We own and run room-service robots in hotels, and we pay for every repair ourselves. We need a new hotel room delivery robot that takes orders from the desk or kitchen to a guest's door without an escort.

1. 3,000 a year, at a factory cost of no more than €3,000 each.
2. Two guests' orders per trip, each up to 10 kg and up to a box 220 mm wide, 300 mm deep and 200 mm high. A guest can reach only their own order. Both stay locked with the power off.
3. The robot gives access by itself within 4 s. No moving closure may press on a hand with more than 75 N.
4. Half a litre spilled with an order stays on board, on a level floor, and washes out easily.
5. At most 480 mm wide, 550 mm long and 1,100 mm high, to share a lift with guests. At most 60 kg empty, for two people to lift.
6. At least 1 m/s on the level. Fully loaded, it crosses lift sills 10 mm high and climbs ramps of 8 degrees.
7. It finds its way, calls lifts and phones the guest. At full speed it stops short of a descending stair.
8. An emergency stop works even if the computers hang. Without power the robot stays put on an 8 degree ramp.
9. Parked and empty, it doesn't tip when pushed at the top with 60 N.
10. 8 hours' work per charge. It charges itself on our docks: two sprung contacts on the centre line, 112 and 136 mm above the floor, which charge 24 V batteries at 5 A.
11. Wheels, battery and whatever drives the closures are changed on site with hand tools.

The maker is an ordinary service-robot firm with assembly, machining and sheet-metal work. It can buy castings, forgings, extrusions, mouldings, pressings, bent tube, welding, rubber and foam parts, coatings and assembled electronics.

# The design

**What corridor and ramp ask**

1. **Loads.** The volumes drawn give about 50 kg empty, so 70 kg loaded. An 8 degree ramp pulls with 70 × 9.81 × sin 8° = 96 N. On two 140 mm tyres that is 96 × 0.07 / 2 = 3.4 N m each. I set the top speed at 1 m/s, as a limit in the servo drive.

**Two orders in a lift-sized body**

2. **Bays stacked.** Side by side, two 220 mm boxes leave 480 − 440 = 40 mm for all walls and door drives. Stacked, they fit a body 975 mm high.

3. **Doors slide.** A hinged door as wide as the opening would swing about 267 mm toward the guest. Instead the upper door slides down and the lower one slides up behind it, 285 mm each. An open door covers the other bay, so the wrong order stays out of reach. The price is that only one bay opens at a time.

4. **Bays wash out.** Each has a moulded ABS liner and a lift-out polypropylene tray. The tray's hollow, about 0.25 × 0.33 m and 18.5 mm deep, holds well over a litre. With 3 mm less, slightly less than half a litre would have room round the largest box. A ramped lip keeps liquid in and lets a box slide out.

**Keeping the drive tyres down**

5. **Rockers, not a rigid chassis.** Four castors give wide footing. On a rigid chassis, with the front pair on a 10 mm sill, the tyres would hang 10 × 239 / 347 = 6.9 mm clear. Sprung wheels would need a setting for one weight, and ours changes by 20 kg. So each drive wheel shares a rocker with the front castor of its side. The tyre stands 53 mm behind the pivot and the castor's contact 55 mm ahead, so the tyre takes 55 / 108 = 51% of the rocker's load, whatever the payload. I estimate 43% of the whole weight on the tyres.

6. **Low pivot.** It lies 90 mm up, so each newton of braking takes 90 / 108 = 0.83 N off the tyres. A higher pivot would take more.

7. **Rocker in 9.53 mm S355 plate.** Its neck is 16.5 mm deep: 9.53 × 16.5² / 6 = 432 mm³, which yields at 153 N m. I estimate up to 120 N m from a 10 mm sill at 1.2 m/s, which is faster than the robot goes. Lift sills bend it daily, so fatigue there and at the castor pad's welds still has to be worked out.

8. **Locks when parked.** A free rocker supports the body at its pivot, 55 mm behind the castor's contact, and a push could pitch the body forward. So whenever the brakes hold, a spring-thrown bolt in each rocker keeps its castor from rising by more than about 1 degree.

9. **Hub motors.** Geared motors would add gears or belts to maintain. A bought hub motor gives 5 N m continuously against 3.4, and 12 N m peak for sills. Its spring-applied brake holds 5 N m. Two give 2 × 5 / 0.07 = 143 N against 96 N.

10. **Castors.** Each is rated at 50 kg. Even the whole 70 kg on two of them is 35 kg each.

**Seeing the stair in time**

11. **Sensors.** A lidar looks out of a slot between base and body. Two range finders above it look down at 23 degrees and meet the floor about 0.66 m ahead of the front castors. At full brake force the stop from 1 m/s takes 1² / (2 × 143 / 70) = 0.24 m, plus 0.1 m for 0.1 s of reaction. With limited grip I estimate 0.37 m in all at a friction of 0.5 and 0.43 m at 0.4. From 1.2 m/s the last would be 0.59 m and leave only 0.07 m, so the robot goes no faster than 1 m/s.

**Doors that give way to a hand**

12. **One motor per door.** A belt and rail on each side keep the door level. A second motor would need matching to the first and cost more, so a cross shaft carries the drive over. At 60 rpm, 20-tooth T5 pulleys move 100 mm per turn: 285 mm in 2.9 s.

13. **Slip hubs limit the force.** Each pulley slips at 0.45 N m, so the pair passes 2 × 0.45 / 0.0159 = 57 N. A falling door adds about 10 N. The motor's 1 N m covers the hubs' 0.9.

14. **Locks.** A sprung bolt blocks each shut door until a solenoid draws it.

**Frame and skin for 3,000 a year**

15. **Flat parts are laser-cut.** The chassis is 3 mm steel; deck, shelves and plates are aluminium. Casting or pressing these large parts would need costly tools. Only the small skin bracket, at 18,000 a year, is stamped. One drive plate serves both sides.

16. **Skins are moulded in 3 mm ABS.** Thermoforming has cheaper tools, but every panel needs trimming and separate bosses. Moulding forms bosses, ribs and screw wells in one shot, and asks for draft on every wall.

**Power, stop and cables**

17. **Stop circuit.** Two closed contacts feed relay coils directly. Either one cuts the wheels and drops the brakes without software.

18. **Battery.** 8 h at an estimated 60 W take 480 Wh. A pack of that size, worn to 80%, would last only 6.4 h. So it needs 480 / 0.8 = 600 Wh, and a fifth more because the 60 W is an estimate: 720 Wh, or 24 V × 30 Ah. Its 42 cells, each 21.7 mm thick and 71 mm long, lie in two layers of 21. A layer measures about 87 × 116 mm and both are 142 mm long, so a pack of 100 × 130 × 160 mm has room for them and the protection board. It sits low, in the middle. Two nickel-plated brass bars at the rear meet the dock.

19. **Cables.** Base leads hang under the deck. The supply and network lines rise outside the drive plates. The doors carry no wires, so nothing flexes there.

**Making**

- Laser, bend and tap: chassis, deck, floor plate, drive plates, shelves, roof, back panel, door carriers.
- Laser and weld: rockers with their castor pads, then zinc plating.
- Mould: skins, doors, covers, liners, trays, diffusers, belt clamps.
- Saw, turn or mill: uprights, pillars, posts, pivot blocks, cross shafts.
- Die-cut: foam pads and gaskets, rubber washers, lamp lenses.
- Buy: hub motors, castors, door motors, rails, belts, locks, lidar, computers, screen, battery. The head computer brings Wi-Fi, 4G and lift radio.

**Assembly and service**

- Chassis with rear castors, pillars and battery tray.
- Both wheel modules, built aside.
- Battery, drive, computer and boards, then the deck with the lidar.
- Body frame with its sill, then roof, drive plates and bay frame.
- Door drives and doors, head electronics, cap.
- Liners, back panel, side skins, rear skin, base covers.
- Four screws free the rear cover and bare the battery plug and main fuse. Castors and battery come out from below, with the robot laid down, as the skirt is only 30 mm off the floor. With the rear skin and its standoffs off, a side skin slides back 10 mm, comes away and bares the belts.

**Check against the brief**

1. Cost: not costed; it has to be added up against the €3,000 before release. Single door motors, shared drive plates and laser-cut frame parts serve it.
2. Orders: met. The tray is about 247 mm wide at its narrowest and 330 mm deep; the smaller opening is 230 mm high. 10 kg bend a shelf's two 18 mm flanges with 98 × 283 / 4 / (2 × 103) = 34 N/mm², against a yield of 193. The bolts hold without power, but on a dead robot a side skin must come off to release them.
3. Access: 2.9 s of travel and 67 N worked out; the hubs' slip setting is to be tested.
4. Spill: met at rest with most orders, about a litre on the level. With the largest box it is met by the sum: the hollow's 0.254 × 0.33 × 18.5 = 1.55 litres, less the 0.22 × 0.30 × 15.3 = 1.01 litres that the box takes up, leave 0.54. The doors have no seals, so more would run out. That is little to spare, so it must be tried with water round the largest box. Under braking it is missed: 2 mm of lip are left round that box, and at 0.15 g the liquid rises 0.15 × 165 = 25 mm at the front. A deeper tray or a sealed front needs working out.
5. Size: met, 424 × 493 × 975 mm over screw heads, stop button and charging bars. Mass: about 50 kg by the volumes drawn; to be weighed.
6. Speed: met, 1 m/s; the motors could reach 150 / 5 × 0.07 = 2.1 m/s. Sills and ramps: motor torque suffices, with 3.4 of 5 N m on the ramp. From rest, the front castors climb 10 mm with 1.04 times their load, at most about 297 N or 10.4 of the 12 N m peak. Whether the tyres grip enough for that, or need a run-up, has to be worked out; grip and the rocker's neck are to be tested.
7. Stair stop: to be tested. On a friction of 0.4 the stop takes 0.43 m and leaves 0.23 m. Navigation, lift calls and phoning are also to be tested.
8. Emergency stop: met by the circuit but missed for reach, as the button is only 159 mm up and one must stoop. A second one must go on the cap, in series with it; its room there and its leads down to the first have to be worked out. Holding on the ramp: brake force met, grip to be tested.
9. Push: to be tested; I estimate that it slides before it tips. Safety from a push while driving is missed: with the rockers free, about 42 N at the top can lift the rear castors. So the motors brake gently, and steep ramps are entered downhill at 0.2 m/s. A passer-by can push harder, so the rockers must sit further forward in a longer base, at most 550 mm; how far, and what that costs in grip and in room before a stair, has to be worked out.
10. Running time: worn to 80%, and with a fifth more than the estimated 60 W, the pack still lasts 720 × 0.8 / 72 = 8 h; to be tested. Dock contact heights: met; charging itself is to be tested.
11. Service: met for battery, castors and belts. Drive wheels and door motors sit deeper, and their change is to be tested.

One tight spot remains: a swivelling front castor passes the front cover by about 1 mm. Tolerances can use that up, so the longer base must give it more room.

The model that follows doesn't have the second stop button, nor the longer base with its rockers further forward. Both hold up its release, because people could be hurt.

design.py (build123d, millimetres) builds the pieces and their assembly, and ends with product, the parts list, where each made piece names the folder of its shop programs. Part 1 of 4:

FILE: design.py
"""Hotel room delivery robot: two stacked bays behind sliding doors, on a base with two braked hub motors on rockers."""

import math
from collections import defaultdict, namedtuple
from functools import cache
from itertools import cycle

from build123d import *


# The face looks toward -y. The origin lies on the floor under the middle of the base.
# Left and right are as seen from the front.
X, Y, Z = Vector(1, 0, 0), Vector(0, 1, 0), Vector(0, 0, 1)
SIDES = (-1, 1)
UP = (Align.CENTER, Align.CENTER, Align.MIN)
DOWN = (Align.CENTER, Align.CENTER, Align.MAX)


def corners(a, b, centre=(0, 0)):
    return [(centre[0] + i * a, centre[1] + j * b) for i in SIDES for j in SIDES]


def both_sides(*points):
    return [(s * a, b) for s in SIDES for a, b in points]


# ---------------------------------------------------------------- skin
HEIGHT = 975
HALF_L = 245
BODY_HALF_W = 204
BASE_HALF_W = 210
CORNER = (123, 162)  # centre of each upright corner
CORNER_R = 78
WALL = 3
SEAM = 0.6
DRAFT = 1
EDGE_DRAFT = 0.6  # on narrow edges that run along the mould's pull
SKIRT_Z = 30
TUCK = (26, 2.5)  # height and depth of the skirt's tucked-in hem
BASE_TOP = 223
RIM_Z = BASE_TOP - 0.5
BASE_RIM = 8
BASE_EDGE_R = 5
SLOT_TOP = 251
SLOT_END_Y = -85
SILL_SEAM = 275
SILL_TOP = 282
FLARE_Z = (255, 355)  # the sides narrow from the base's width to the body's
JAMB_Y = -165
DOOR_SLOT_X = 193.5
DOOR_SLOT_Z = 321
LOWER_DOOR_INSET = 15
LOWER_DOOR_Z = (283.5, 600)
UPPER_DOOR_Z = (573, 942)
DOOR_SHOULDER_Y = (-210, -180)  # the upper door's top edge drops between these
SHOULDER_Z = 918
CAP_TOP = 958
# z, half width, front y, rear y, corner radius
PLINTH = [(CAP_TOP, 146, -232, 126, 40), (961, 135, -207, 110, 30), (967, 129, -160, 98, 20), (973, 126, -114, 91, 14), (HEIGHT, 124, -95, 87, 12)]
DOME_Y, DOME_R = 146, 88
SCREEN_WINDOW = (217, 136)
SCREEN_Y = -7
CAMERA_Y, CAMERA_D = -165, 14
STOP_Z = 159
STOP_CUP, STOP_CUP_BLEND = (54, 44, 22), 2  # mouth, floor, depth; the radius round its mouth
STOP_HOLE = 22.3  # IEC 60947-5-1 cut-out
SONAR_Z, SONAR_PITCH, SONAR_D = 206, 27, 14
LIGHT_Z = (164, 188)
LIGHT_SPAN = (-78, -66, 57)  # along a light strip from the corner's middle: its inner end below and above, its outer end
LIGHT_END_R = 6
SHIELD = [(37, 103), (109, 229)]  # the V crease: x and z of its lower end, where it fades, and of its upper one in the rim
SHIELD_DEPTH = 1  # at the ultrasonic pair
SIDE_SCREW = Vector(BASE_HALF_W - 0.25, -14, 196)
LAP, LAP_Z = 6, (60, 208)  # the rear cover's lip, which lies behind the front cover's edge
PEG_D, PEG_L = 7, 7  # on the front cover
REAR_SONAR_Z = 154
SONAR_BOSS_X, SONAR_SEAT_Y = 31, -231
CONTACT_Z, CONTACT_L, CONTACT_W = (112, 136), 80, 12
CONTACT_SCREW_X, CONTACT_SEAT_Y = 50, 234
PANEL_Z, PANEL_Y, PANEL_PITCH = 184, 238, 30  # service panel
BASE_VENT_Z = 62
FACE_SCREW_Z = (320, 590, 850)  # bay frame, back panel, skin brackets and rear skin
# The upper door's carrier runs behind a side skin's front edge, so a steel stiffener bridges that edge from hook to hook.
STIFFENER_Y, STIFFENER_Z, STIFFENER_W = -135, (300, 884), (18, 30)  # its widths at the ends and in the middle
STIFFENER_HOLE, SKIN_WASHER = 9.6, (16, 4.3, 1)  # it lies round two bosses, under washers
MIDDLE_HOOK = (66, 602)
SKIN_HOOKS, SKIN_SLIDE = [(STIFFENER_Y, z) for z in STIFFENER_Z] + [MIDDLE_HOOK], 10  # y, z; a side skin slides back out of these keyholes
SKIN_BRACKET_Y, SKIN_BRACKET_W, SKIN_BRACKET_R, SKIN_BRACKET_SLOT = 145, 30, 4, (7.5, 5.2)
SKIN_BOSSES = SKIN_HOOKS + [(SKIN_BRACKET_Y, z) for z in FACE_SCREW_Z]
SKIN_RIB_Y, RIB_T = (-116, -60, 0, MIDDLE_HOOK[0]), 1.4
SKIN_RIB_Z = [MIDDLE_HOOK[1] + 70 * k for k in range(-3, 4)]
SKIN_STANDOFF = 30
CAP_BOSSES = both_sides((110, -178), (120, 200))
CAP_STANDOFF = 45
REAR_STANDOFF = 50
WELL_FLOOR = 2.5  # under the screws of rear skin and bay frame
SILL_BOSSES = both_sides((60, -220), (172, -186))
SILL_SCREWS = both_sides((110, -115))
TOP_COVER_SCREWS = both_sides((55, -78), (178, -74))
TOP_COVER_FEET = both_sides((60, -214), (130, -214), (180, -175), (80, -150))
DIFFUSER_TURN = 27  # a diffuser faces this far round its corner
LIGHT_SEAT = (-9, 50)  # its board, from the corner's centre: along it and outward

# ---------------------------------------------------------------- base
WHEEL_D, WHEEL_W, TRACK = 140, 42, 348  # 5.5 inch hub motor
AXLE_Y, AXLE_Z = -45, WHEEL_D / 2
AXLE_D, AXLE_FLATS, AXLE_BORE, AXLE_END = 16, 12, 7.5, 65
CASTOR_X, CASTOR_Y = 125, {-1: -171, 1: 176}  # front and rear
CASTOR_D, CASTOR_W, CASTOR_TREAD = 65, 55, 14
CASTOR_H, CASTOR_TRAIL, CASTOR_HOLES = 84, 18, corners(18, 18)
CHASSIS_T, CHASSIS_BEND_R = 3.04, 4
WELL_HALF_W, WELL_NECK, WELL_END = 124, {-1: 56, 1: 84}, {-1: 105, 1: 99}  # pivot blocks and rockers pass beside its front wall
CHASSIS_END_Y = 232
WELL_TOP = SKIRT_Z + CHASSIS_T
PLATFORM_Z = {-1: 109, 1: CASTOR_H}  # undersides: the front castors rise under theirs
FRONT_TOP, REAR_TOP = [z + CHASSIS_T for z in PLATFORM_Z.values()]
DECK_T, DECK_TOP = 3.42, 215
DECK_Z = DECK_TOP - DECK_T
COVER_LOW = {end: both_sides((40, z - 22)) for end, z in PLATFORM_Z.items()}  # x, z: where a base cover meets the chassis
COVER_HIGH = both_sides((66, SIDE_SCREW.Z))  # and the deck
PILLAR_AT, PILLAR_AF = corners(176, 124), 12.7
POST_AT = corners(172, 75, (0, 23))
# Each drive wheel shares a rocker with the front castor of its side, so the tyres carry about 43% of the weight, empty or loaded.
# The pivot lies low, so braking takes little of that off them: at a friction of 0.5 the robot stops with 0.19 g, and stands on 10 degrees.
PIVOT = (-98, 90)  # y, z
ROCK = (-8, 4.5)  # degrees: castor up, at the foot of a ramp of 10 degrees; castor down, over a step of 20
ROCKER_T = 9.53
ROCKER_IN, ROCKER_OUT = CASTOR_X - ROCKER_T / 2, CASTOR_X + ROCKER_T / 2
NOSE_Z, HAUNCH_R = (CASTOR_H + 0.5, 101), 10  # the rocker's neck over the castor, and the radius under it
CASTOR_PAD, PAD_LEGS, PAD_SLOT_Y = 50, 18, -8  # the pad straddles the nose, and its legs are welded on past the neck
PIVOT_D, PIVOT_L, PIVOT_THREAD = 16, 50, (12, 18)  # ISO 7379 shoulder screw
PIVOT_BLOCK, PIVOT_BLOCK_X, PIVOT_BLOCK_Y = (47.625, 38.1), ROCKER_IN - PIVOT_L / 2, PIVOT[0] + 6
BLOCK_SCREWS, BLOCK_DOWELS = both_sides((8, 5)), both_sides((18, 5))
RELIEF_DEEP, RELIEF_H = 10, 20  # the block's foot is relieved for the castor's swing
DOWEL, DOWEL_DEEP = (4, 12), 8
BUSH_OD, BUSH_L, BUSH_FLANGE = 18, 17, (24, 1)
BUSH_PRESS = 0.06  # the bush's oversize in its H7 bore
STOP_PIN, STOP_PIN_DEEP, STOP_PIN_AT = (12, 35), 23, (-84, 143)  # ISO 8746 grooved pin above the pivot, in a slot of the rocker
STOP_PIN_HEAD = (19, 8.4)  # it keeps the bump washers on, and passes the slot
STOP_PIN_GRIP = 0.04
# The brakes fall whenever the robot stands or stops hard, and with them a sprung bolt into each rocker.
# The body then bears on the front castors, and a push slides the robot before it tips it.
ROCKER_LOCK_AT, ROCKER_LOCK_PLAY = (PIVOT_BLOCK_Y, 172), 1  # y, z; degrees that a castor may still rise, for tyre wear
BUMP_D, BUMP_T = 20, 4
END_THREAD = 14  # M6 in the ends of pivot blocks, pillars and uprights
BATTERY = (100, 160, 130)
THIN_T, PAD_T = 1.52, 10  # lidar seat and battery pads
FOAM_LEFT = 2 / 3  # of its thickness, when it is squeezed
BATTERY_Z = SKIRT_Z  # it stands on a tray that unscrews from below
BATTERY_TOP = BATTERY_Z + BATTERY[2]
STRAP_X, STRAP_Y, STRAP_W, TRAY_X, TRAY_Y = 92, 52, 20, 64, 68
STRAP_SCREWS, TRAY_SCREWS = corners(STRAP_X, STRAP_Y), corners(TRAY_X, TRAY_Y)
LIDAR_Y, LIDAR_D = -140, 68
LIDAR_SHOULDERS = (88, 52)  # the square corners of its opening in the slot's floor
LIDAR_BODY, LIDAR_Z, LIDAR_HOLES = 60, 188, corners(20, 20)
LIDAR_SEAT_SCREWS = corners(18, 52)
UNIT_SIZE, UNIT_HOLES = (108, 84), corners(60, 30)  # cases of the servo drive and both computers
LUG_T = 2  # the mounting lugs of bought units
DRIVE_AT, DRIVE_H = (-86, 152), 30
COMPUTER_AT, COMPUTER_H = (-32, -154), 26
DROP_AT, DROP_HOLES = [*both_sides((72, -212)), (0, 214)], both_sides((12, 0))
# Two range finders look down through the sill and out of the lidar slot, at the floor 660 ahead of the castors.
FLOOR_SENSOR_AT, FLOOR_SENSOR_DIP = both_sides((CASTOR_X, -184)), 23
FLOOR_WINDOW, FLOOR_WINDOW_Y = (11, 20), -224.5
RISER_AT, ROOF_GROMMET_AT = both_sides((148, 184)), (-48, 194)  # grommets in deck and roof
SENSOR_GROMMET_AT, GROMMET_HOLE = (40, -36), 30

# ---------------------------------------------------------------- body
PLATE_T, SHEET_T = 4.76, 1.9
FLOOR_Z = SLOT_TOP + WALL
FLOOR_TOP = FLOOR_Z + PLATE_T
ROOF_Z, ROOF_T = 898.5, DECK_T
ROOF_TOP = ROOF_Z + ROOF_T
PLATE_X = 162  # outer face of a drive plate
PLATE_IN = PLATE_X - PLATE_T
PLATE_Z = (262, 946)
UPRIGHT, UPRIGHT_Y = 15.875, (-152, 158)
UPRIGHT_X = PLATE_IN - UPRIGHT / 2
UPRIGHT_AT = both_sides(*[(UPRIGHT_X, y) for y in UPRIGHT_Y])
FRAME_FRONT, FRAME_BACK = UPRIGHT_Y[0] - UPRIGHT / 2, UPRIGHT_Y[1] + UPRIGHT / 2
PLATE_SCREW_Z = (345, 675, 868)
BAY_Z = (288, 637)  # top of each shelf: the upper bay's lip lies 4 above its open door
SHELF_SCREW_RISE = 12
LINER_W, LINER_H, LINER_BACK, LINER_R = 274, (283, 257), 156, 7
BAYS = list(zip(BAY_Z, LINER_H))
TRAY_H, TRAY_T, TRAY_PLAY = 21, 2.5, 0.8  # a drip tray in each bay, which holds half a litre round the largest box
TRAY_LIP, TRAY_LIP_Y, TRAY_RAMP = 13, -181, 30  # its lip: height over the ribs, foot, slope
PAYLOAD, BAY_MIDDLE_Y = 10, -15  # kg in each bay
LAMP_DROP, LAMP_WINDOW = 50, (72, 14)  # below the liner's top
LAMP_Z = [z + h - LAMP_DROP for z, h in BAYS]
BAY_FRAME = dict(half_w=178, half_l=214, corner=(128, 162), r=47)
BAY_FRAME_Z = (SILL_TOP + SEAM, 950)
HEAD_COMPUTER_AT, HEAD_COMPUTER_H = (-66, 128), 16
SCREEN_BODY = (234, 154, 12)  # 10.1 inch
GASKET_T = 4.8  # soft foam
SCREEN_Z = HEIGHT - WALL - FOAM_LEFT * GASKET_T - SCREEN_BODY[2]
SCREEN_HOLES = corners(37.5, 37.5)  # VESA 75
SCREEN_FEET, SCREEN_BRACKET_Y = corners(40, 93), -17  # its screws lie clear of the screen
CAMERA_HOLES, CAMERA_STANDOFF, CAMERA_H = both_sides((22, 0)), 40, 12
CAMERA_Z = ROOF_TOP + CAMERA_STANDOFF
SPEAKER_Y, SPEAKER_Z, SPEAKER_D, SPEAKER_HOLES = 231, 862, 48, corners(21, 21)

# ---------------------------------------------------------------- door drives
DOOR_TRAVEL = 285
PULLEY_TEETH, BELT_PITCH, BELT_W = 20, 5, 10  # T5
PULLEY_R = PULLEY_TEETH * BELT_PITCH / (2 * math.pi)
PULLEY_X, PULLEY_W, PULLEY_HUB = PLATE_X + 3, 15, 11
# Each pulley sits on a slip hub. Together they pass 57 N: a door can't squeeze harder, and until it locks a hand can push it back.
SLIP_TORQUE, SLIP_HUB_D, SLIP_SCREW_Z = 0.45, 16, PULLEY_W + PULLEY_HUB - 3  # N m
DOOR_FORCE = round(2 * SLIP_TORQUE * 1000 / PULLEY_R)
IDLER_BORE, IDLER_THROW = 12, 1.5  # the idler's eccentric sleeve tensions the belt
BELT_X = PULLEY_X + PULLEY_W / 2
SHAFT_Z, BELT_SPAN = 924, 540
IDLER_Z = SHAFT_Z - BELT_SPAN
SHAFT_D, SHAFT_BAR, SHAFT_FLAT = 8, 9.525, 7
JOURNAL_D = SHAFT_D - 0.02  # slides into bearing, pulley and coupling
SET_SCREW_Z = SHAFT_Z + SHAFT_FLAT - SHAFT_D / 2 + 6
BEARING_OD, BEARING_W = 16, 5  # 688
RAIL_L, RAIL_W, RAIL_H = 326, 15, 10  # size 15 miniature rail
RAIL_HOLES = [40 * (k - 3.5) for k in range(8)]
CARRIAGE, CARRIAGE_TOP, CARRIAGE_HOLES = (42, 32), 16, corners(10, 12.5)  # along the rail, across it
RAIL_TO_PULLEY = 47
CLAMP_HOLES, CLAMP_TEETH = both_sides((20, -4.5)), 12  # along the belt, across it from the pitch line
BUFFER_D = 12
SWITCH_LEAD = 24  # an end switch lies this far beyond the carriage's middle
GEARBOX, GEARBOX_END = (58, 40, 33), 18
GEARBOX_HOLES = corners(24, 15, (11, 0))
MOTOR_BACK_SHAFT, COUPLING_L = 15, 25
CARRIER_HALF_H, CARRIER_ARM, CARRIER_TAIL, CARRIER_T = 130, 40, 28, 2.66  # door carriers
# A shut door is locked, with or without power: a sprung bolt stands in the way of its carrier's tail until a solenoid draws it back.
Lock = namedtuple("Lock", "tail nose tip")  # from the flange's seat: both ends of the barrel, and the tip of the thrown bolt
DOOR_LOCK, ROCKER_LOCK = Lock(14, 19, 25.3), Lock(8, 47, 54)
LOCK_D, LOCK_HOLES, BOLT_D, BOLT_STROKE, BOLT_PLAY = 18, both_sides((13, 0)), 8, 6, 0.5
DOOR_BOSS_X, DOOR_BOSS_Z = 105, (-120, -100, 100, 120)
# For each door: rail y, carriage height when shut, the way it opens, the motor's side,
# and its carrier's middle plane at the side and the front, with the inner radius between them.
DOORS = {
    "lower": dict(rail_y=-135, z=439, way=1, motor=-1, side=PLATE_X + CARRIAGE_TOP + CARRIER_T / 2, front=-217, r=54),
    "upper": dict(rail_y=-18, z=744, way=-1, motor=1, side=189.5, front=-232, r=67),
}
for door in DOORS.values():
    door["pulley_y"] = door["rail_y"] + RAIL_TO_PULLEY
    door["belt_y"] = door["pulley_y"] - PULLEY_R
    door["rail_z"] = door["z"] + door["way"] * DOOR_TRAVEL / 2
    door["buffer_z"] = [door["rail_z"] + s * (DOOR_TRAVEL + CARRIAGE[0] + BUFFER_D) / 2 for s in SIDES]
    door["switch_z"] = [door["rail_z"] + s * (DOOR_TRAVEL / 2 + SWITCH_LEAD) for s in SIDES]
    door["lock_z"] = door["z"] + door["way"] * (CARRIER_TAIL + BOLT_PLAY + BOLT_D / 2)

# ---------------------------------------------------------------- boards
BOARD_HOLE, BOARD_CORNER_R = 3.2, 2
BOARD_T, BOARD_LIFT = 1.6, 8  # the clinch standoffs' length
POWER_BOARD, POWER_BOARD_AT = (170, 92), (73, 158)
POWER_BOARD_HOLES = corners(56, 42) + both_sides((81, 0))
CONTROL_BOARD, CONTROL_BOARD_AT = (116, 76), (98, -156)
DOOR_BOARD, DOOR_BOARD_AT = (108, 88), (62, 128)
LIGHT_BOARD, LIGHT_BOARD_HOLES, LED_ROW = (84, 28), both_sides((36, -9)), 7


def board_holes(size, centre=(0, 0)):
    return corners(size[0] / 2 - 4, size[1] / 2 - 4, centre)


CLEAR = {3: 3.4, 4: 4.5, 5: 5.5, 6: 6.6}  # clearance holes, ISO 273
PITCH = {3: 0.5, 4: 0.7, 5: 0.8, 6: 1, 12: 1.75}
CLINCH_HOLE, CLINCH_NUT_HOLE = 4.2, {4: 5.4, 5: 6.4}  # for M3 clinch standoffs, and for clinch nuts
INSERT = {3: (4, 4), 4: (5, 6)}  # heat-set inserts: hole, length
OVER_INSERT = {3: 3.8, 4: 4.8}  # the widest holes that still bear on an insert


# ================================================================ shared features
def tan(degrees):
    return math.tan(math.radians(degrees))


def facing(at, z, x=None):
    """A place at a point, with its z axis along z."""
    z = Vector(z)
    return Plane(origin=at, z_dir=z, x_dir=x or (Y if abs(z.X) > 0.99 else X - z * z.X)).location


def on(place, points, z=0):
    """Points of a piece, as they lie when it stands at place."""
    return [(place * Pos(x, y, z)).position for x, y in points]


@cache
def plan(half_w, inset=0, half_l=HALF_L, corner=CORNER, r=CORNER_R):
    """The outline from above: four crowned sides, tangent to four round corners."""
    a, b, r = half_w - inset, half_l - inset, r - inset
    cx, cy = corner
    side, end = 2 * math.atan((a - cx - r) / cy), 2 * math.atan((b - cy - r) / cx)
    px, py = cx + r * math.cos(side), cy + r * math.sin(side)
    qx, qy = cx + r * math.sin(end), cy + r * math.cos(end)
    mx, my = cx + r / math.sqrt(2), cy + r / math.sqrt(2)
    with BuildSketch() as outline:
        with BuildLine():
            for s in SIDES:
                ThreePointArc((s * px, -py), (s * a, 0), (s * px, py))
                ThreePointArc((-qx, s * qy), (0, s * b), (qx, s * qy))
            for i, j in corners(1, 1):
                ThreePointArc((i * px, j * py), (i * mx, j * my), (i * qx, j * qy))
        make_face()
    face = outline.face()
    return face if face.normal_at().Z > 0 else -face


def prism(face, z0, z1, taper=0):
    """A face drawn from z0 to z1, narrowing by taper on its way."""
    way = Z if z1 > z0 else -Z
    with BuildPart() as solid:
        extrude(Pos(0, 0, z0) * face, amount=abs(z1 - z0), dir=way)
        if taper:
            draft(solid.faces().sort_by(Axis.Z)[1:-1], Plane(origin=(0, 0, z0), z_dir=way), taper)
    return solid.part


def pad(w, h, r=0, at=(0, 0)):
    """A rectangle with round corners, as a face."""
    with BuildSketch() as sketch, Locations(at):
        RectangleRounded(w, h, r) if r else Rectangle(w, h)
    return sketch.face()


def drum(z0, z1, half_w=BODY_HALF_W, inset=0, taper=0, **shape):
    return prism(plan(half_w, inset, **shape), z0, z1, taper)


def block(x=(-400, 400), y=(-400, 400), z=(-100, 1100)):
    (x0, x1), (y0, y1), (z0, z1) = sorted(x), sorted(y), sorted(z)
    return Solid.make_box(x1 - x0, y1 - y0, z1 - z0, Plane(origin=(x0, y0, z0)))


def outline_of(points):
    """A polygon; a third number rounds its corner."""
    with BuildSketch() as polygon:
        with BuildLine():
            Polyline([p[:2] for p in points], close=True)
        make_face()
        for p in points:
            if len(p) == 3:
                fillet(polygon.vertices().sort_by_distance((*p[:2], 0))[0], p[2])
    face = polygon.face()
    return face if face.normal_at().Z > 0 else -face


def across(points):
    """An outline in y and z, drawn through the whole width."""
    return Solid.extrude(Plane.YZ.offset(-300) * outline_of(points), X * 600)


def cone(at, way, d, length, draft=0):
    """A round post from at along way, widening by draft on each side."""
    plane = Plane(origin=at, z_dir=way)
    if not draft:
        return Solid.make_cylinder(d / 2, length, plane)
    return Solid.make_cone(d / 2, d / 2 + length * tan(draft), length, plane)


def bosses(tips, way, d, within, length=30, draft=DRAFT):
    """Bosses that run from their tips along way into the wall whose middle is the skin of within."""
    return [cone(tip, way, d, length, draft) & within for tip in tips]


def insert_holes(tips, way, size):
    d, length = INSERT[size]
    return [cone(tip, way, d, length + 1.2) for tip in tips]


def ring(d, bore, z0, z1):
    with BuildPart() as part:
        with BuildSketch(Plane.XY.offset(z0)):
            Circle(d / 2)
            if bore:
                Circle(bore / 2, mode=Mode.SUBTRACT)
        extrude(amount=z1 - z0)
    return part.part


def turned(profile):
    """A solid of revolution about z from (radius, z) points."""
    return Solid.revolve(Plane.XZ * outline_of(profile), 360, Axis.Z)


def hexagon(flats, z0, z1):
    with BuildPart() as part:
        with BuildSketch(Plane.XY.offset(z0)):
            RegularPolygon(flats / 2, 6, major_radius=False)
        extrude(amount=z1 - z0)
    return part.part


def discs(points, d):
    return [Face(Wire.make_circle(d / 2, Plane(origin=(*p, 0)))) for p in points]


# ================================================================ moulded skin
def base_drum(z0, z1, inset=0, taper=0):
    """The front half's outline. Its sides crest a little behind the seam, which gives them draft."""
    crest = 20
    return Pos(0, crest, 0) * drum(z0, z1, BASE_HALF_W, inset, taper, half_l=HALF_L + crest, corner=(CORNER[0], CORNER[1] + crest))


def rise(y):
    """How far the rim and the hem of a base cover climb toward the seam, for draft."""
    return (HALF_L - abs(y)) * tan(EDGE_DRAFT)


def under(z):
    """All below the drafted plane that is z high at the front."""
    return across([(-300, z + rise(300)), (60, z + rise(0) + 60 * tan(EDGE_DRAFT)), (60, -50), (-300, -50)])


@cache
def base_body(inset=0):
    """The front half of the base's outer shape, with its rounded rim and tucked-in hem."""
    hem_z = SKIRT_Z + TUCK[0]
    with BuildPart() as body:
        add(base_drum(hem_z, SLOT_TOP, inset) & under(RIM_Z - inset * 0.8))
        rim = body.faces().sort_by(Axis.Z)[-1].edges().sort_by(Axis.Y)[:-1]
        fillet(rim, BASE_EDGE_R - inset)
        add(base_drum(hem_z, -10 - inset, inset, math.degrees(math.atan(TUCK[1] / TUCK[0]))) & under(RIM_Z))
    return body.part


def light_axes(side=1):
    """A front corner: x along its light strip, y up, z outward."""
    return Pos(side * CORNER[0], -CORNER[1], 0) * Rot(0, 0, side * DIFFUSER_TURN) * facing((0, 0, 0), -Y)


def light_window(grow=0, below=0, draft=EDGE_DRAFT):
    """The room of the right front light strip, slanted at its inner end."""
    z0, z1 = LIGHT_Z[0] - grow - below, LIGHT_Z[1] + grow
    low, high, end = LIGHT_SPAN
    strip = outline_of([(low - 1.6 * grow, z0, 3.5 + grow), (end + grow, z0, LIGHT_END_R + grow), (end + grow, z1, LIGHT_END_R + grow), (high - 0.6 * grow, z1, 8 + grow)])
    return light_axes() * prism(strip, 30, CORNER_R + 4, draft)


def handed(shape):
    return [shape, shape.mirror(Plane.YZ)]


def cored(tips, way, size, within):
    """Holes for heat-set inserts, cored down to the wall."""
    return [cone(tip, way, INSERT[size][0], 30) & within for tip in tips]


@cache
def base_half():
    """The shell that both base covers share, as it stands at the front."""
    with BuildPart() as half:
        add(base_body())
        add(base_body(WALL), mode=Mode.SUBTRACT)
        add(base_drum(DECK_Z, SLOT_TOP, BASE_RIM), mode=Mode.SUBTRACT)
        add(under(SKIRT_Z), mode=Mode.SUBTRACT)
        add(block(y=(-SEAM / 2, 300)), mode=Mode.SUBTRACT)
        add(handed(light_window()), mode=Mode.SUBTRACT)
    return half.part


def lap(play=0):
    """The lips along both side seams, from the rear cover forward; with play, the front cover's rebates."""
    inner, middle, lean = BASE_HALF_W - WALL - 0.11, BASE_HALF_W - WALL / 2 - 0.15 + play, LAP * tan(DRAFT)
    tip, (low, high) = -LAP - 6 * play, LAP_Z
    section = outline_of([(inner - 9 * play, SEAM), (middle, SEAM), (middle - lean, tip), (inner + lean - 9 * play, tip)])
    ends = across([(SEAM, low - 9 * play), (SEAM, high + 9 * play), (tip, high - 1 + 9 * play), (tip, low + 1 - 9 * play)])
    return handed(prism(section, 0, BASE_TOP) & ends)


def sonar_tips(z):
    return [(s * SONAR_BOSS_X, SONAR_SEAT_Y, z) for s in SIDES]


def sonar_holes(z):
    return [cone((s * SONAR_PITCH / 2, -260, z), Y, SONAR_D + 0.6, 30) for s in SIDES] + cored(sonar_tips(z), -Y, 3, base_body(WALL + 0.3))


def shield():
    """The V-shaped field round the stop button, with sloping flanks."""
    (low_x, low_z), (high_x, high_z) = SHIELD
    field = outline_of([(low_x, low_z, 18), (high_x, high_z), (-high_x, high_z), (-low_x, low_z, 18)])
    return Plane.XZ * prism(field, HALF_L + 0.5, HALF_L - 6, 40)


def stop_cup(wall=0):
    mouth, floor, depth = STOP_CUP
    flank = (mouth - floor) / 2 / depth
    cup = turned([(0, -wall), (floor / 2 + wall * 0.8, -wall, 2 + wall), (mouth / 2 + wall + 4 * flank, depth + 4), (0, depth + 4)])
    return facing((0, depth - HALF_L, STOP_Z), -Y) * cup


@cache
def make_front_cover():
    """Four shouldered pegs enter chassis and deck, and a screw in each side keeps them there."""
    tips = [(x, -CHASSIS_END_Y, z) for x, z in COVER_LOW[-1] + COVER_HIGH]
    fade = SHIELD[0][1] + 4
    lean = math.degrees(math.atan(SHIELD_DEPTH / (SONAR_Z - fade)))
    field = base_drum(SKIRT_Z, SLOT_TOP).rotate(Axis((0, -HALF_L, fade), -X), lean)
    with BuildPart() as cover:
        add(base_half())
        add(shield() - field, mode=Mode.SUBTRACT)
        add(stop_cup(WALL) & base_body(2))
        add(stop_cup(), mode=Mode.SUBTRACT)
        fillet(cover.edges(Select.LAST).filter_by_position(Axis.Y, -HALF_L, WALL - HALF_L), STOP_CUP_BLEND)
        add(cone((0, -260, STOP_Z), Y, STOP_HOLE, 60), mode=Mode.SUBTRACT)
        add(bosses(sonar_tips(SONAR_Z), -Y, 7.5, base_body(2)))
        add(sonar_holes(SONAR_Z), mode=Mode.SUBTRACT)
        add(bosses(tips, -Y, PEG_D + 3.5, base_body(2)) + [cone(tip, Y, PEG_D, PEG_L, -2 * DRAFT) for tip in tips])
        add([cone(Vector(tip) + Y * PEG_L, -Y, 3.8, 30, -0.5) & base_body(WALL + 0.3) for tip in tips], mode=Mode.SUBTRACT)
        add(lap(0.15), mode=Mode.SUBTRACT)
        add(handed(cone(SIDE_SCREW + X, -X, CLEAR[4], 2 * WALL)), mode=Mode.SUBTRACT)
    return cover.part


def panel_recess(wall=0):
    floor = pad(3 * PANEL_PITCH + 6 + 1.6 * wall, 32 + 1.6 * wall, 8 + wall, (0, PANEL_Z))
    return Plane.XZ * prism(floor, PANEL_Y - wall, HALF_L + 5, -15)


def cover_wells(wall=0):
    """The hollow of the rear cover's four screw wells; with wall, their outside."""
    return [cone((x, wall - CHASSIS_END_Y - WELL_FLOOR, z), -Y, 9.5 + 2 * wall, 20, DRAFT) for x, z in COVER_LOW[1] + COVER_HIGH]


@cache
def make_rear_cover():  # built facing the front, like the shell that it shares
    tips = [(s * CONTACT_SCREW_X, -CONTACT_SEAT_Y, z) for s in SIDES for z in CONTACT_Z]
    with BuildPart() as cover:
        add(base_half())
        add(panel_recess(WALL) & base_body(WALL / 2))
        add(panel_recess(), mode=Mode.SUBTRACT)
        with BuildSketch(Plane.XZ.offset(CHASSIS_END_Y)):
            add(discs(both_sides((PANEL_PITCH, PANEL_Z)), 16.3))  # power and brake release buttons
            add(discs([(0, PANEL_Z)], 8.3))  # debug socket
            with Locations((0, BASE_VENT_Z + 12)), GridLocations(8, 0, 7, 1):
                SlotOverall(30, 3.5, rotation=90)
        extrude(amount=30, mode=Mode.SUBTRACT)
        add([Plane.XZ * prism(pad(CONTACT_L + 2.5, CONTACT_W + 2, 1, (0, z)), PANEL_Y, HALF_L + 1, DRAFT) for z in CONTACT_Z], mode=Mode.SUBTRACT)
        add(bosses(tips, -Y, 9, base_body(WALL / 2)))
        add(insert_holes(tips, -Y, 4), mode=Mode.SUBTRACT)
        add(bosses(sonar_tips(REAR_SONAR_Z), -Y, 7.5, base_body(2)))
        add(sonar_holes(REAR_SONAR_Z), mode=Mode.SUBTRACT)
        add([well & base_body(WALL / 2) for well in cover_wells(WELL_FLOOR)])
        add(cover_wells() + [cone((x, -CHASSIS_END_Y, z), -Y, 5.4, WALL) for x, z in COVER_LOW[1] + COVER_HIGH], mode=Mode.SUBTRACT)
        add([Rot(0, 0, 180) * lip for lip in lap()])
    return cover.part


@cache
def make_base_top_cover():
    """The floor of the lidar slot, with the wall that closes it behind the lidar."""
    back = [(197, SLOT_END_Y + 3), (45, LIDAR_Y + LIDAR_D / 2 + 8)]
    line = back + [(-x, y) for x, y in reversed(back)]
    with BuildPart() as cover:
        add(base_drum(BASE_TOP - WALL, BASE_TOP, BASE_RIM + SEAM))
        add(block(y=(-300, -64)), mode=Mode.INTERSECT)
        wall = outline_of(line + [(x, y + 2.6) for x, y in reversed(line)])
        add(prism(wall, BASE_TOP, SLOT_TOP - SEAM, DRAFT))
        add([cone((*at, DECK_TOP), Z, 9, BASE_TOP - DECK_TOP - 1, DRAFT) for at in TOP_COVER_SCREWS])
        add([cone((*at, DECK_TOP), Z, 2.5, BASE_TOP - DECK_TOP - 1, DRAFT) for at in TOP_COVER_FEET])
        add([cone((*at, DECK_TOP), Z, 4.8, BASE_TOP - DECK_TOP, DRAFT) for at in TOP_COVER_SCREWS], mode=Mode.SUBTRACT)
        with BuildSketch(Plane.XY.offset(BASE_TOP)), Locations((0, LIDAR_Y)):
            Circle(LIDAR_D / 2 + 1.5)
            RectangleRounded(*LIDAR_SHOULDERS, 6)
        extrude(amount=-WALL, mode=Mode.SUBTRACT)
    return cover.part


def ahead_of_jamb(root, way):
    """What the sill's bands keep; their ends lean by 3 degrees from the root, for the mould's shut-off."""
    return across([(JAMB_Y - SEAM - way * up * tan(3), root + up) for up in (-90, 90)] + [(-400, root + 90), (-400, root - 90)])


@cache
def make_sill():
    """The ceiling of the lidar slot, with the band that shows above it."""
    with BuildPart() as sill:
        add(drum(SILL_SEAM - SEAM, SLOT_TOP, taper=DRAFT))
        fillet(sill.edges().group_by(Axis.Z)[0], 2)
        add(drum(SILL_SEAM, FLOOR_Z, inset=WALL, taper=DRAFT), mode=Mode.SUBTRACT)
        add(ahead_of_jamb(SLOT_TOP, 1), mode=Mode.INTERSECT)
        add(drum(SLOT_TOP, FLOOR_Z, inset=WALL + 1) & block(y=(JAMB_Y - 10, SLOT_END_Y + 12)))
        with BuildSketch(Plane.XY.offset(SLOT_TOP)):
            add(discs(SILL_BOSSES + SILL_SCREWS, 5))
            add(discs(both_sides((UPRIGHT_X, UPRIGHT_Y[0])), 13))  # room for the uprights' screws
            add([pad(*FLOOR_WINDOW, 3, (x, FLOOR_WINDOW_Y)) for x, _ in FLOOR_SENSOR_AT])
        extrude(amount=WALL, mode=Mode.SUBTRACT)
    return sill.part


@cache
def make_sill_top():
    tips = [(x, y, FLOOR_TOP) for x, y in SILL_BOSSES]
    depth = SILL_TOP - WALL - FLOOR_TOP
    with BuildPart() as top:
        add(drum(SILL_SEAM + SEAM, SILL_TOP, taper=DRAFT))
        fillet(top.edges().group_by(Axis.Z)[-1], 1.5)
        add(drum(SILL_SEAM, SILL_TOP - WALL, inset=WALL, taper=DRAFT), mode=Mode.SUBTRACT)
        add(ahead_of_jamb(SILL_TOP, -1), mode=Mode.INTERSECT)
        add([cone(tip, Z, 7.5, depth + 1, 0.5) for tip in tips])
        add([cone(tip, Z, 3.2, depth, -0.5) for tip in tips], mode=Mode.SUBTRACT)
    return top.part


@cache
def side_body(inset=0):
    """The right flank: crowned, and swelling to the base's width at its foot."""
    reach, edge = 175, CORNER[0] + CORNER_R

    def section(z, half_w):
        end = half_w - (half_w - edge) * (reach / CORNER[1]) ** 2 - inset
        with BuildSketch(Plane.XY.offset(z)) as sketch:
            with BuildLine():
                ThreePointArc((end, -reach), (half_w - inset, 0), (end, reach))
                Polyline((end, reach), (100, reach), (100, -reach), (end, -reach))
            make_face()
        return sketch.sketch.face()

    steps = [k / 6 for k in range(7)]
    swell = [section(FLARE_Z[0] + f * (FLARE_Z[1] - FLARE_Z[0]), BASE_HALF_W + (BODY_HALF_W - BASE_HALF_W) * f * f * (3 - 2 * f)) for f in steps]
    with BuildPart() as body:
        loft(swell)
        extrude(swell[0], amount=100, dir=-Z)
        extrude(swell[-1], amount=640, dir=Z)
    return body.part


STIFFENER_X = PLATE_X + SKIN_STANDOFF + SKIN_WASHER[2]


def skin_tips(side=1):
    return [Vector(side * (STIFFENER_X if y == STIFFENER_Y else PLATE_X + SKIN_STANDOFF), y, z) for y, z in SKIN_BOSSES]


@cache
def make_right_side_skin():
    foot, top, toe = RIM_Z + SEAM, SHOULDER_Z, SLOT_END_Y - 44
    tips = skin_tips()
    edge = [(JAMB_Y, top), (JAMB_Y, SLOT_TOP), (SLOT_END_Y + 6, SLOT_TOP, 4), (SLOT_END_Y - 18, foot + 5, 30), (toe, foot + 4),
            *[(y, foot + rise(y)) for y in (toe, 0, -JAMB_Y)], (-JAMB_Y, top)]
    root = CORNER[0] + CORNER_R - WALL + 0.4

    def jamb(tip):
        lean = (root - tip) * tan(DRAFT)
        return outline_of([(root, JAMB_Y), (root, JAMB_Y + 2.6), (tip, JAMB_Y + 2.6 - lean), (tip, JAMB_Y + lean)])

    inner = CORNER[0] + CORNER_R - LOWER_DOOR_INSET - 4
    face = [(root + 1, SILL_TOP), (root + 1, top - 0.5), (DOOR_SLOT_X, top - 1), (DOOR_SLOT_X, DOOR_SLOT_Z), (inner, DOOR_SLOT_Z - 0.4), (inner, SILL_TOP + 0.6)]
    (low, high), front, back = STIFFENER_Z, SKIN_RIB_Y[0] - 2, SKIN_BRACKET_Y - 10
    ribs = [pad(RIB_T, high - low, 0, (y, (low + high) / 2)) for y in SKIN_RIB_Y] + [pad(back - front, RIB_T, 0, ((front + back) / 2, z)) for z in (low, *SKIN_RIB_Z, high)]
    lands = [pad(RIB_T, high - low + 10, 0, (STIFFENER_Y + s * 7, (low + high) / 2)) for s in SIDES]  # they set the gap for the stiffener's elastic glue
    with BuildPart() as skin:
        add(side_body())
        add(Pos(-WALL, 0, 0) * side_body(), mode=Mode.SUBTRACT)
        add(across(edge), mode=Mode.INTERSECT)
        # the jamb: the outer wall and the foot of the door's slot
        add(Solid.extrude(jamb(inner), Z * HEIGHT) & Solid.extrude(Plane.XZ * outline_of(face), -Y * HALF_L))
        add([Plane.YZ * prism(rib, DOOR_SLOT_X, BASE_HALF_W, -DRAFT) & side_body(WALL / 2) for rib in ribs])
        add([Plane.YZ * prism(land, STIFFENER_X + PLATE_T, BASE_HALF_W, -DRAFT) & side_body(WALL / 2) for land in lands])
        add(bosses(tips, X, 9, side_body(WALL / 2)))
        add(insert_holes(tips, X, 4), mode=Mode.SUBTRACT)
    return skin.part


@cache
def make_left_side_skin():
    with BuildPart() as skin:
        add(make_right_side_skin().mirror(Plane.YZ))
    return skin.part


def screw_wells(seat_y, end, wall=0):
    """The hollow of the screw wells over the uprights; with wall, their outside."""
    return [cone((s * UPRIGHT_X, seat_y + end * (WELL_FLOOR - wall), z), Y * end, 9.5 + 2 * wall, 70, DRAFT) for s in SIDES for z in FACE_SCREW_Z]


def face_screw_holes():
    return [cone((s * UPRIGHT_X, -300, z), Y, 5, 600) for s in SIDES for z in FACE_SCREW_Z]


BACK_Y = FRAME_BACK + SHEET_T
REAR_SEAT_Y = BACK_Y + SHEET_T + REAR_STANDOFF


def wrap(z0, z1, end, top=None):
    """What a wraparound panel keeps of the outline; its upper and lower edges are drafted."""
    far, near = end * (HALF_L + 5), end * (SEAM - JAMB_Y + (0.6 if end < 0 else 0))
    lean = abs(far - near) * tan(EDGE_DRAFT)
    return across([(far, z1), (far, z0), (near, z0 + lean), *(top or [(near, z1 - lean)])])


@cache
def make_rear_skin():
    tips = [(x, SPEAKER_Y + SPEAKER_RIM, SPEAKER_Z + z) for x, z in SPEAKER_HOLES]
    with BuildPart() as skin:
        add(drum(0, HEIGHT))
        add(drum(0, HEIGHT, inset=WALL), mode=Mode.SUBTRACT)
        add(wrap(BASE_TOP + SEAM, SHOULDER_Z, 1), mode=Mode.INTERSECT)
        add([well & drum(0, HEIGHT, inset=WALL / 2) for well in screw_wells(REAR_SEAT_Y, 1, WELL_FLOOR)])
        add(screw_wells(REAR_SEAT_Y, 1) + face_screw_holes(), mode=Mode.SUBTRACT)
        add(bosses(tips, Y, 6.5, drum(0, HEIGHT, inset=WALL / 2)))
        add([cone(tip, Y, 2.3, 9.5, -0.5) for tip in tips], mode=Mode.SUBTRACT)
        with BuildSketch(Plane.XZ.offset(-HALF_L)):  # speaker grille, which also vents the head
            with Locations((0, SPEAKER_Z)), GridLocations(7, 0, 5, 1):
                SlotOverall(46, 3.5, rotation=90)
        extrude(amount=WALL + 1, mode=Mode.SUBTRACT)
    return skin.part


def door_top(lift=0):
    """The upper door's top edge in y and z, from the jamb forward."""
    high, low = UPPER_DOOR_Z[1] + lift, SHOULDER_Z - 0.6 + lift
    return [(JAMB_Y - 2 * SEAM, low - 0.2), (DOOR_SHOULDER_Y[1] + lift / 2, low, 10), (DOOR_SHOULDER_Y[0] + lift / 2, high - 0.5, 16)]


def door_tips(which):
    door = DOORS[which]
    return [(s * DOOR_BOSS_X, door["front"] - CARRIER_T / 2, door["z"] + z) for s in SIDES for z in DOOR_BOSS_Z]


def door_panel(which, inset, keep):
    with BuildPart() as panel:
        add(drum(0, HEIGHT, inset=inset))
        add(drum(0, HEIGHT, inset=inset + WALL), mode=Mode.SUBTRACT)
        add(keep, mode=Mode.INTERSECT)
        add(bosses(door_tips(which), -Y, 7.5, drum(0, HEIGHT, inset=inset + WALL / 2)))
        add(insert_holes(door_tips(which), -Y, 3), mode=Mode.SUBTRACT)
    return panel.part


@cache
def make_upper_door():
    return door_panel("upper", 0, wrap(*UPPER_DOOR_Z, -1, door_top()))


@cache
def make_lower_door():
    return door_panel("lower", LOWER_DOOR_INSET, wrap(*LOWER_DOOR_Z, -1))


@cache
def cap_body(wall=0):
    """The cap's outer shape, with the screen's plinth and the antenna dome behind it."""
    sections = []
    for z, half_w, front, rear, r in PLINTH:
        with BuildSketch(Plane.XY.offset(z - wall)) as section:
            with Locations((0, (front + rear) / 2)):
                RectangleRounded(2 * half_w - 1.7 * wall, rear - front - wall, r - wall / 2)
        sections.append(section.sketch.face())
    top, edge = HEIGHT - wall, CAP_TOP - wall
    with BuildSketch(Plane.XZ.offset(-DOME_Y)) as dome:
        with BuildLine():
            TangentArc((0, top), (DOME_R, edge - 1), tangent=(1, 0))
            Polyline((DOME_R, edge - 1), (0, edge - 1), (0, top))
        make_face()
    with BuildPart() as body:
        add(drum(SHOULDER_Z - 4 - wall, edge, inset=wall, taper=DRAFT))
        fillet(body.edges().group_by(Axis.Z)[-1], max(2.5 - wall, 1))
        loft(sections)
        revolve(dome.sketch, Axis((0, DOME_Y, 0), Z))
    return body.part


def cap_hem(lift=0):
    """All that lies below the cap's edge."""
    edge = door_top(2 * SEAM + lift)
    return across([(300, 800), (300, edge[1][1]), *edge[1:], (-300, edge[2][1] + 1), (-300, 800)])


@cache
def make_cap():
    tips = [(x, y, ROOF_TOP + CAP_STANDOFF) for x, y in CAP_BOSSES]
    collar = (0, CAMERA_Y, CAMERA_Z + CAMERA_H + FOAM_LEFT * GASKET_T)  # presses the camera's gasket
    with BuildPart() as cap:
        add(cap_body())
        add(cap_body(WALL), mode=Mode.SUBTRACT)
        add(cap_hem(), mode=Mode.SUBTRACT)
        add(bosses(tips, Z, 9, cap_body(WALL / 2)) + bosses([collar], Z, CAMERA_D + 5, cap_body(WALL / 2)))
        add(cone(collar, Z, CAMERA_D + 1.3, 12, -DRAFT), mode=Mode.SUBTRACT)
        add(insert_holes(tips, Z, 4) + [cone(tip, Z, INSERT[4][0] - 0.2, 30, -DRAFT) & cap_body(WALL) for tip in tips], mode=Mode.SUBTRACT)
        with BuildSketch(Plane.XY.offset(HEIGHT + 1)):
            with Locations((0, SCREEN_Y)):
                RectangleRounded(*SCREEN_WINDOW, 3)
            add(discs([(0, CAMERA_Y)], CAMERA_D + 1))
        extrude(amount=-20, mode=Mode.SUBTRACT)
    return cap.part


def light_seat(side=1):
    """Where a front light board lies: the middle of its lit face, z toward the diffuser."""
    return light_axes(side) * Pos(side * LIGHT_SEAT[0], sum(LIGHT_Z) / 2 - LED_ROW, LIGHT_SEAT[1])


def diffuser_tips():
    return [(light_seat() * Pos(*hole)).position for hole in LIGHT_BOARD_HOLES]


def base_band(outer, inner):
    return base_drum(100, BASE_TOP, outer) - base_drum(100, BASE_TOP, inner)


@cache
def make_right_diffuser():
    """An opal lens that fills its window, on a flange that is bonded behind the cover."""
    out = Plane(light_seat()).z_dir
    with BuildPart() as diffuser:
        add(base_band(0, WALL + 1) & light_window(-0.3))
        add(base_band(WALL + 0.1, WALL + 2) & light_window(3.5, 7, 0))
        add(base_band(2.4, 10) & light_window(-2.5), mode=Mode.SUBTRACT)
        add(bosses(diffuser_tips(), out, 6, base_drum(100, BASE_TOP, WALL + 1), draft=0.5))
        add([cone(tip, out, 2.5, 30, -0.5) & base_drum(100, BASE_TOP, WALL + 2) for tip in diffuser_tips()], mode=Mode.SUBTRACT)
    return diffuser.part


@cache
def make_left_diffuser():
    with BuildPart() as diffuser:
        add(make_right_diffuser().mirror(Plane.YZ))
    return diffuser.part


def bay_drum(inset=0):
    return drum(-100, 1100, inset=inset, **BAY_FRAME)

@cache
def make_bay_frame():  # the face behind the doors
    with BuildPart() as frame:
        add(bay_drum())
        add(bay_drum(WALL), mode=Mode.SUBTRACT)
        add(wrap(*BAY_FRAME_Z, -1), mode=Mode.INTERSECT)
        add([well & bay_drum(WALL / 2) for well in screw_wells(FRAME_FRONT, -1, WELL_FLOOR)])
        add(screw_wells(FRAME_FRONT, -1) + face_screw_holes(), mode=Mode.SUBTRACT)
        with BuildSketch(Plane.XZ.offset(195)):  # each window's lower edge keeps a drip tray in
            for z, height in BAYS:
                x, low, high = LINER_W / 2 - WALL, z + WALL + TRAY_H - SEAM, z + height - WALL
                add(outline_of([(x, low, 2), (x, high, 10), (-x, high, 10), (-x, low, 2)]))
        extrude(amount=25, taper=DRAFT, mode=Mode.SUBTRACT)
    return frame.part


LINER_DEPTH = LINER_BACK + BAY_FRAME["half_l"]
LINER_LEAN = 2 * LINER_DEPTH * tan(DRAFT)


def liner_body(height, wall=0):
    """The tub: its floor is level, so the ceiling takes the draft of both."""
    back = pad(LINER_W - LINER_LEAN - 2 * wall, height - LINER_LEAN - 2 * wall, LINER_R - wall, (0, (height - LINER_LEAN) / 2))
    with BuildPart() as body:
        add(Pos(0, LINER_BACK + 6, 0) * Rot(90 - DRAFT, 0, 0) * prism(back, 0, LINER_DEPTH + 60, -DRAFT))
        add(block(y=(-260, LINER_BACK - wall)), mode=Mode.INTERSECT)
        fillet(body.faces().sort_by(Axis.Y)[-1].edges(), 5 - wall)
    return body.part


def key_ways(height):
    """Two notches in the ceiling's edge, through which a key reaches the cap's front screws."""
    notches = [outline_of([(x - 3, y + 4, 2), (x + 3, y + 4, 2), (x + 6.5, y - 40), (x - 6.5, y - 40)]) for x, y in CAP_BOSSES if y < 0]
    return [prism(notch, height / 2, 2 * height) for notch in notches]


def liner_bosses(height):
    return corners(100, height / 2 - 37, (0, height / 2 - 5))


def bay_liner(height):
    tips = [(x, FRAME_BACK, z) for x, z in liner_bosses(height)]
    with BuildPart() as liner:
        add(liner_body(height))
        add(liner_body(height, WALL), mode=Mode.SUBTRACT)
        add(bay_drum(WALL + SEAM), mode=Mode.INTERSECT)
        add([cone(tip, -Y, 9, FRAME_BACK - LINER_BACK + 1, 2 * DRAFT) for tip in tips])
        add([cone(tip, -Y, INSERT[4][0], FRAME_BACK - LINER_BACK) for tip in tips], mode=Mode.SUBTRACT)
        add(cone((0, FRAME_BACK + 4, height / 2), -Y, 5, FRAME_BACK + 5 - LINER_BACK, 2 * DRAFT))  # locating pin
        with BuildSketch(Plane.XZ.offset(-LINER_BACK)):
            with Locations((0, height - LAMP_DROP)):
                SlotOverall(*LAMP_WINDOW)
        extrude(amount=WALL, mode=Mode.SUBTRACT)
    return liner.part


@cache
def make_liner():
    return bay_liner(LINER_H[0])


@cache
def make_upper_liner():
    with BuildPart() as liner:
        add(bay_liner(LINER_H[1]))
        add(key_ways(LINER_H[1]), mode=Mode.SUBTRACT)
    return liner.part


def tray_body(wall=0, top=TRAY_H):
    """The drip tray's outside, which follows the liner and ends in a ramp; with wall, its hollow."""
    def section(y):
        half = (LINER_W - LINER_LEAN) / 2 - WALL - TRAY_PLAY + (LINER_BACK - y) * tan(DRAFT) - wall
        low, high, foot = half - (TRAY_H - wall) * tan(3), half + TRAY_H * tan(3), wall - 0.2
        return Plane.XZ.offset(-y) * outline_of([(low, foot, 12 - wall), (high, 2 * TRAY_H), (-high, 2 * TRAY_H), (-low, foot, 12 - wall)])

    under, back, front = TRAY_T - wall, LINER_BACK - WALL - TRAY_PLAY - wall, -HALF_L
    knee, brow = (TRAY_LIP_Y - 0.9 * under, TRAY_H - TRAY_LIP - 0.6 * under), (TRAY_LIP_Y - TRAY_LIP / tan(TRAY_RAMP) - 0.3 * under, TRAY_H - under)
    side = [(back + 1, 2 * TRAY_H), (back - 1, wall, 4 - wall), (TRAY_LIP_Y + 1 - 0.8 * under, wall, 3.5 - wall), knee, brow, (front, brow[1]), (front, 2 * TRAY_H)]
    with BuildPart() as body:
        loft([section(front), section(LINER_BACK)], ruled=True)
        add(across(side) & block(z=(0, top)), mode=Mode.INTERSECT)
    return body.part


TRAY_RIB_Y = (TRAY_LIP_Y + 14, LINER_BACK - 14)


@cache
def make_drip_tray():
    """Goods stand on ribs that fall toward the back. What rolls drops into the gutter before the lip; a box is drawn out over the ramp."""
    (front, back), high, toe = TRAY_RIB_Y, TRAY_H - TRAY_LIP, TRAY_LIP_Y - 22
    fall = across([(front - 1, 0), (front - 1, high), (back + 1, TRAY_T + 0.8), (back + 1, 0)])
    with BuildPart() as tray:
        add(tray_body())
        add([prism(pad(RIB_T, 26, 0, (x, toe + 13)), 0, TRAY_H - 1, -0.5) for x in range(-120, 121, 40)])  # feet under the lip
        add(tray_body(TRAY_T, TRAY_H + 1), mode=Mode.SUBTRACT)
        add([prism(pad(RIB_T + 0.2, back - front, 0, (x, (front + back) / 2)), high, 1, -DRAFT) & fall for x in range(-100, 101, 20)])
        add(bay_drum(WALL + SEAM), mode=Mode.INTERSECT)
    return tray.part


# ================================================================ sheet metal
Bend = namedtuple("Bend", "start allowance angle radius k")
JigHole = namedtuple("JigHole", "at along d depth through tapped lead_in", defaults=(True, True, 0))
Sheet = namedtuple("Sheet", "blank t flanges holes", defaults=((), ()))


class Section:
    """A folded edge, given by the corners (outward, up) of its middle plane; a third number is that corner's radius."""

    def __init__(self, t, radius, *path):
        points = [(0, 0), *path]
        self.bends, self.corners = [], [0]
        for a, b, c in zip(points, points[1:], points[2:]):
            r = b[2] if len(b) > 2 else radius
            turn = math.atan2(c[1] - b[1], c[0] - b[0]) - math.atan2(b[1] - a[1], b[0] - a[0])
            k = 0.38 if r <= t else 0.43 if r <= 3 * t else 0.5
            setback, allowance = (r + t / 2) * math.tan(abs(turn) / 2), abs(turn) * (r + k * t)
            start = self.corners[-1] + math.dist(a[:2], b[:2]) - setback
            self.bends.append(Bend(start, allowance, math.degrees(turn), r, k))
            self.corners.append(start + allowance - setback)
        self.end = self.corners[-1] + math.dist(path[-2][:2], path[-1])

    def flat(self, corner, beyond):
        """Where a point that lies so far beyond a corner falls in the flat."""
        return self.corners[corner] + beyond


class Flange(namedtuple("Flange", "heading section reach", defaults=(1000,))):
    """A section folded toward a heading in the flat, over reach to each side."""

    def strip(self, start, end):
        return pad(end - start, 2 * self.reach, 0, ((start + end) / 2, 0))

    def faces(self, blank, start, end):
        return ((Rot(0, 0, -self.heading) * blank) & self.strip(start, end)).faces()

    def widths(self, blank, bend):
        return [(f.bounding_box().min.Y, f.bounding_box().max.Y) for f in self.faces(blank, bend.start, bend.start + bend.allowance)]


def drilled(holes):
    mouths = [cone(hole.at, hole.along, hole.d + 2 * hole.lead_in, 2 * hole.lead_in, -45) for hole in holes if hole.lead_in]
    points = [cone(hole.along * hole.depth + hole.at, hole.along, hole.d - 0.2, 0.28 * hole.d, -59) for hole in holes if not (hole.through or hole.tapped)]
    return [cone(hole.at, hole.along, hole.d, hole.depth) for hole in holes] + mouths + points


def tapped(points, d, t):
    return [JigHole((x, y, t), -Z, d, t) for x, y in points]


def folded(sheet):
    """A blank with its flanges bent and its holes tapped."""
    base, legs = sheet.blank, []
    for flange in sheet.flanges:
        place, bends = Rot(0, 0, flange.heading), flange.section.bends
        base -= place * flange.strip(bends[0].start, 1000)
        for bend, end in zip(bends, [b.start for b in bends[1:]] + [1000]):
            pivot = Vector(bend.start, 0, sheet.t + bend.radius if bend.angle > 0 else -bend.radius)
            for y0, y1 in flange.widths(sheet.blank, bend):
                edge = Plane.YZ.offset(bend.start) * pad(y1 - y0, sheet.t, 0, ((y0 + y1) / 2, sheet.t / 2))
                legs.append(place * Solid.revolve(edge, abs(bend.angle), Axis(pivot, -Y if bend.angle > 0 else Y)))
            place = place * Pos(pivot) * Rot(0, -bend.angle, 0) * Pos(-pivot - X * bend.allowance)
            legs += [place * prism(face, 0, sheet.t) for face in flange.faces(sheet.blank, bend.start + bend.allowance, end)]
    with BuildPart() as part:
        extrude(base, amount=sheet.t, dir=Z)
        if legs:
            add(legs)
        if sheet.holes:
            add(drilled(sheet.holes), mode=Mode.SUBTRACT)
    return part.part


def both_ends(*points):
    return [(a, s * b) for s in SIDES for a, b in points]


def shifted(points, centre):
    return [(x + centre[0], y + centre[1]) for x, y in points]


CASTOR_SCREWS = [p for at in both_sides((CASTOR_X, CASTOR_Y[1])) for p in shifted(CASTOR_HOLES, at)]
DROP_SCREWS = [p for at in DROP_AT for p in shifted(DROP_HOLES, at)]
FLOOR_SENSOR_SCREWS = [p for at in FLOOR_SENSOR_AT for p in shifted(DROP_HOLES, at)]
COMPUTER_SCREWS, DRIVE_STANDOFFS = shifted(UNIT_HOLES, COMPUTER_AT), shifted(UNIT_HOLES, DRIVE_AT)
BASE_STANDOFFS = shifted(POWER_BOARD_HOLES, POWER_BOARD_AT) + board_holes(CONTROL_BOARD, CONTROL_BOARD_AT)
PIVOT_BLOCK_AT = both_sides((PIVOT_BLOCK_X, PIVOT_BLOCK_Y))
PIVOT_SCREWS = [p for at in PIVOT_BLOCK_AT for p in shifted(BLOCK_SCREWS, at)]


def end_of(y):
    return 1 if y > 0 else -1


def chassis_sheet():
    """A low well for battery and pivot blocks, between two raised platforms over the castors."""
    tip = CHASSIS_END_Y - CHASSIS_T / 2
    steps = {end: z - SKIRT_Z for end, z in PLATFORM_Z.items()}
    sections = {end: Section(CHASSIS_T, CHASSIS_BEND_R, (WELL_END[end], 0), (WELL_END[end], step), (tip, step), (tip, step - 33)) for end, step in steps.items()}
    gains = {end: end * section.flat(2, -WELL_END[end]) for end, section in sections.items()}

    def on_platform(points):
        return [(x, y + gains[end_of(y)]) for x, y in points]

    def on_flange(end):
        return [(x, end * sections[end].flat(3, PLATFORM_Z[end] + CHASSIS_T / 2 - z)) for x, z in COVER_LOW[end]]

    def band(half_w, y0, y1, r=0):
        return pad(2 * half_w, abs(y1 - y0), r, (0, (y0 + y1) / 2))

    with BuildSketch() as blank:
        add(band(WELL_HALF_W, 8 - WELL_END[-1], WELL_END[1] + gains[1] + 14, 4))
        for end, section in sections.items():
            near = end * (WELL_END[end] + 8)
            add([band(WELL_NECK[end], 0, near + gains[end] + end), band(54, 0, end * section.end, 4)])
            add(Pos(0, gains[end]) * (plan(BODY_HALF_W, 9) & band(250, near, end * (tip - 8))))
        add(discs(PIVOT_SCREWS + on_platform(PILLAR_AT), CLEAR[6]), mode=Mode.SUBTRACT)
        inner, outer = [both_sides((PIVOT_BLOCK_X + x, PIVOT_BLOCK_Y + y)) for x, y in BLOCK_DOWELS]
        add(discs(inner, DOWEL[0] + 0.15), mode=Mode.SUBTRACT)  # a hole and a slot square each pivot block
        with Locations(outer):
            SlotOverall(DOWEL[0] + 1.5, DOWEL[0] + 0.15, mode=Mode.SUBTRACT)
        RectangleRounded(BATTERY[0] + 8, BATTERY[1] + 8, 6, mode=Mode.SUBTRACT)  # the battery's hatch
        add(discs(on_platform(CASTOR_SCREWS), CLINCH_NUT_HOLE[5]), mode=Mode.SUBTRACT)
        add(discs(STRAP_SCREWS + TRAY_SCREWS + on_platform(COMPUTER_SCREWS) + on_flange(1), CLINCH_NUT_HOLE[4]), mode=Mode.SUBTRACT)
        add(discs(on_platform(BASE_STANDOFFS + DRIVE_STANDOFFS), CLINCH_HOLE), mode=Mode.SUBTRACT)
        add(discs(on_platform(DROP_AT), 10), mode=Mode.SUBTRACT)
        with Locations(on_flange(-1)):
            SlotOverall(PEG_D + 3, PEG_D + 1, rotation=90, mode=Mode.SUBTRACT)
    holes = [JigHole((x, y, steps[end_of(y)] + CHASSIS_T), -Z, 3, CHASSIS_T) for x, y in DROP_SCREWS]
    return Sheet(blank.face(), CHASSIS_T, [Flange(90, sections[1]), Flange(270, sections[-1])], holes)


def make_chassis():
    return folded(chassis_sheet())


def rocker_sweep(at, up, down):
    """The way of a point of the pivot block over the rocker, while the castor rises and falls by so many degrees."""
    angle = math.degrees(math.atan2(at[1] - PIVOT[1], at[0] - PIVOT[0]))
    return Edge.make_circle(math.dist(at, PIVOT), Plane(origin=PIVOT), start_angle=angle - down, end_angle=angle + up)
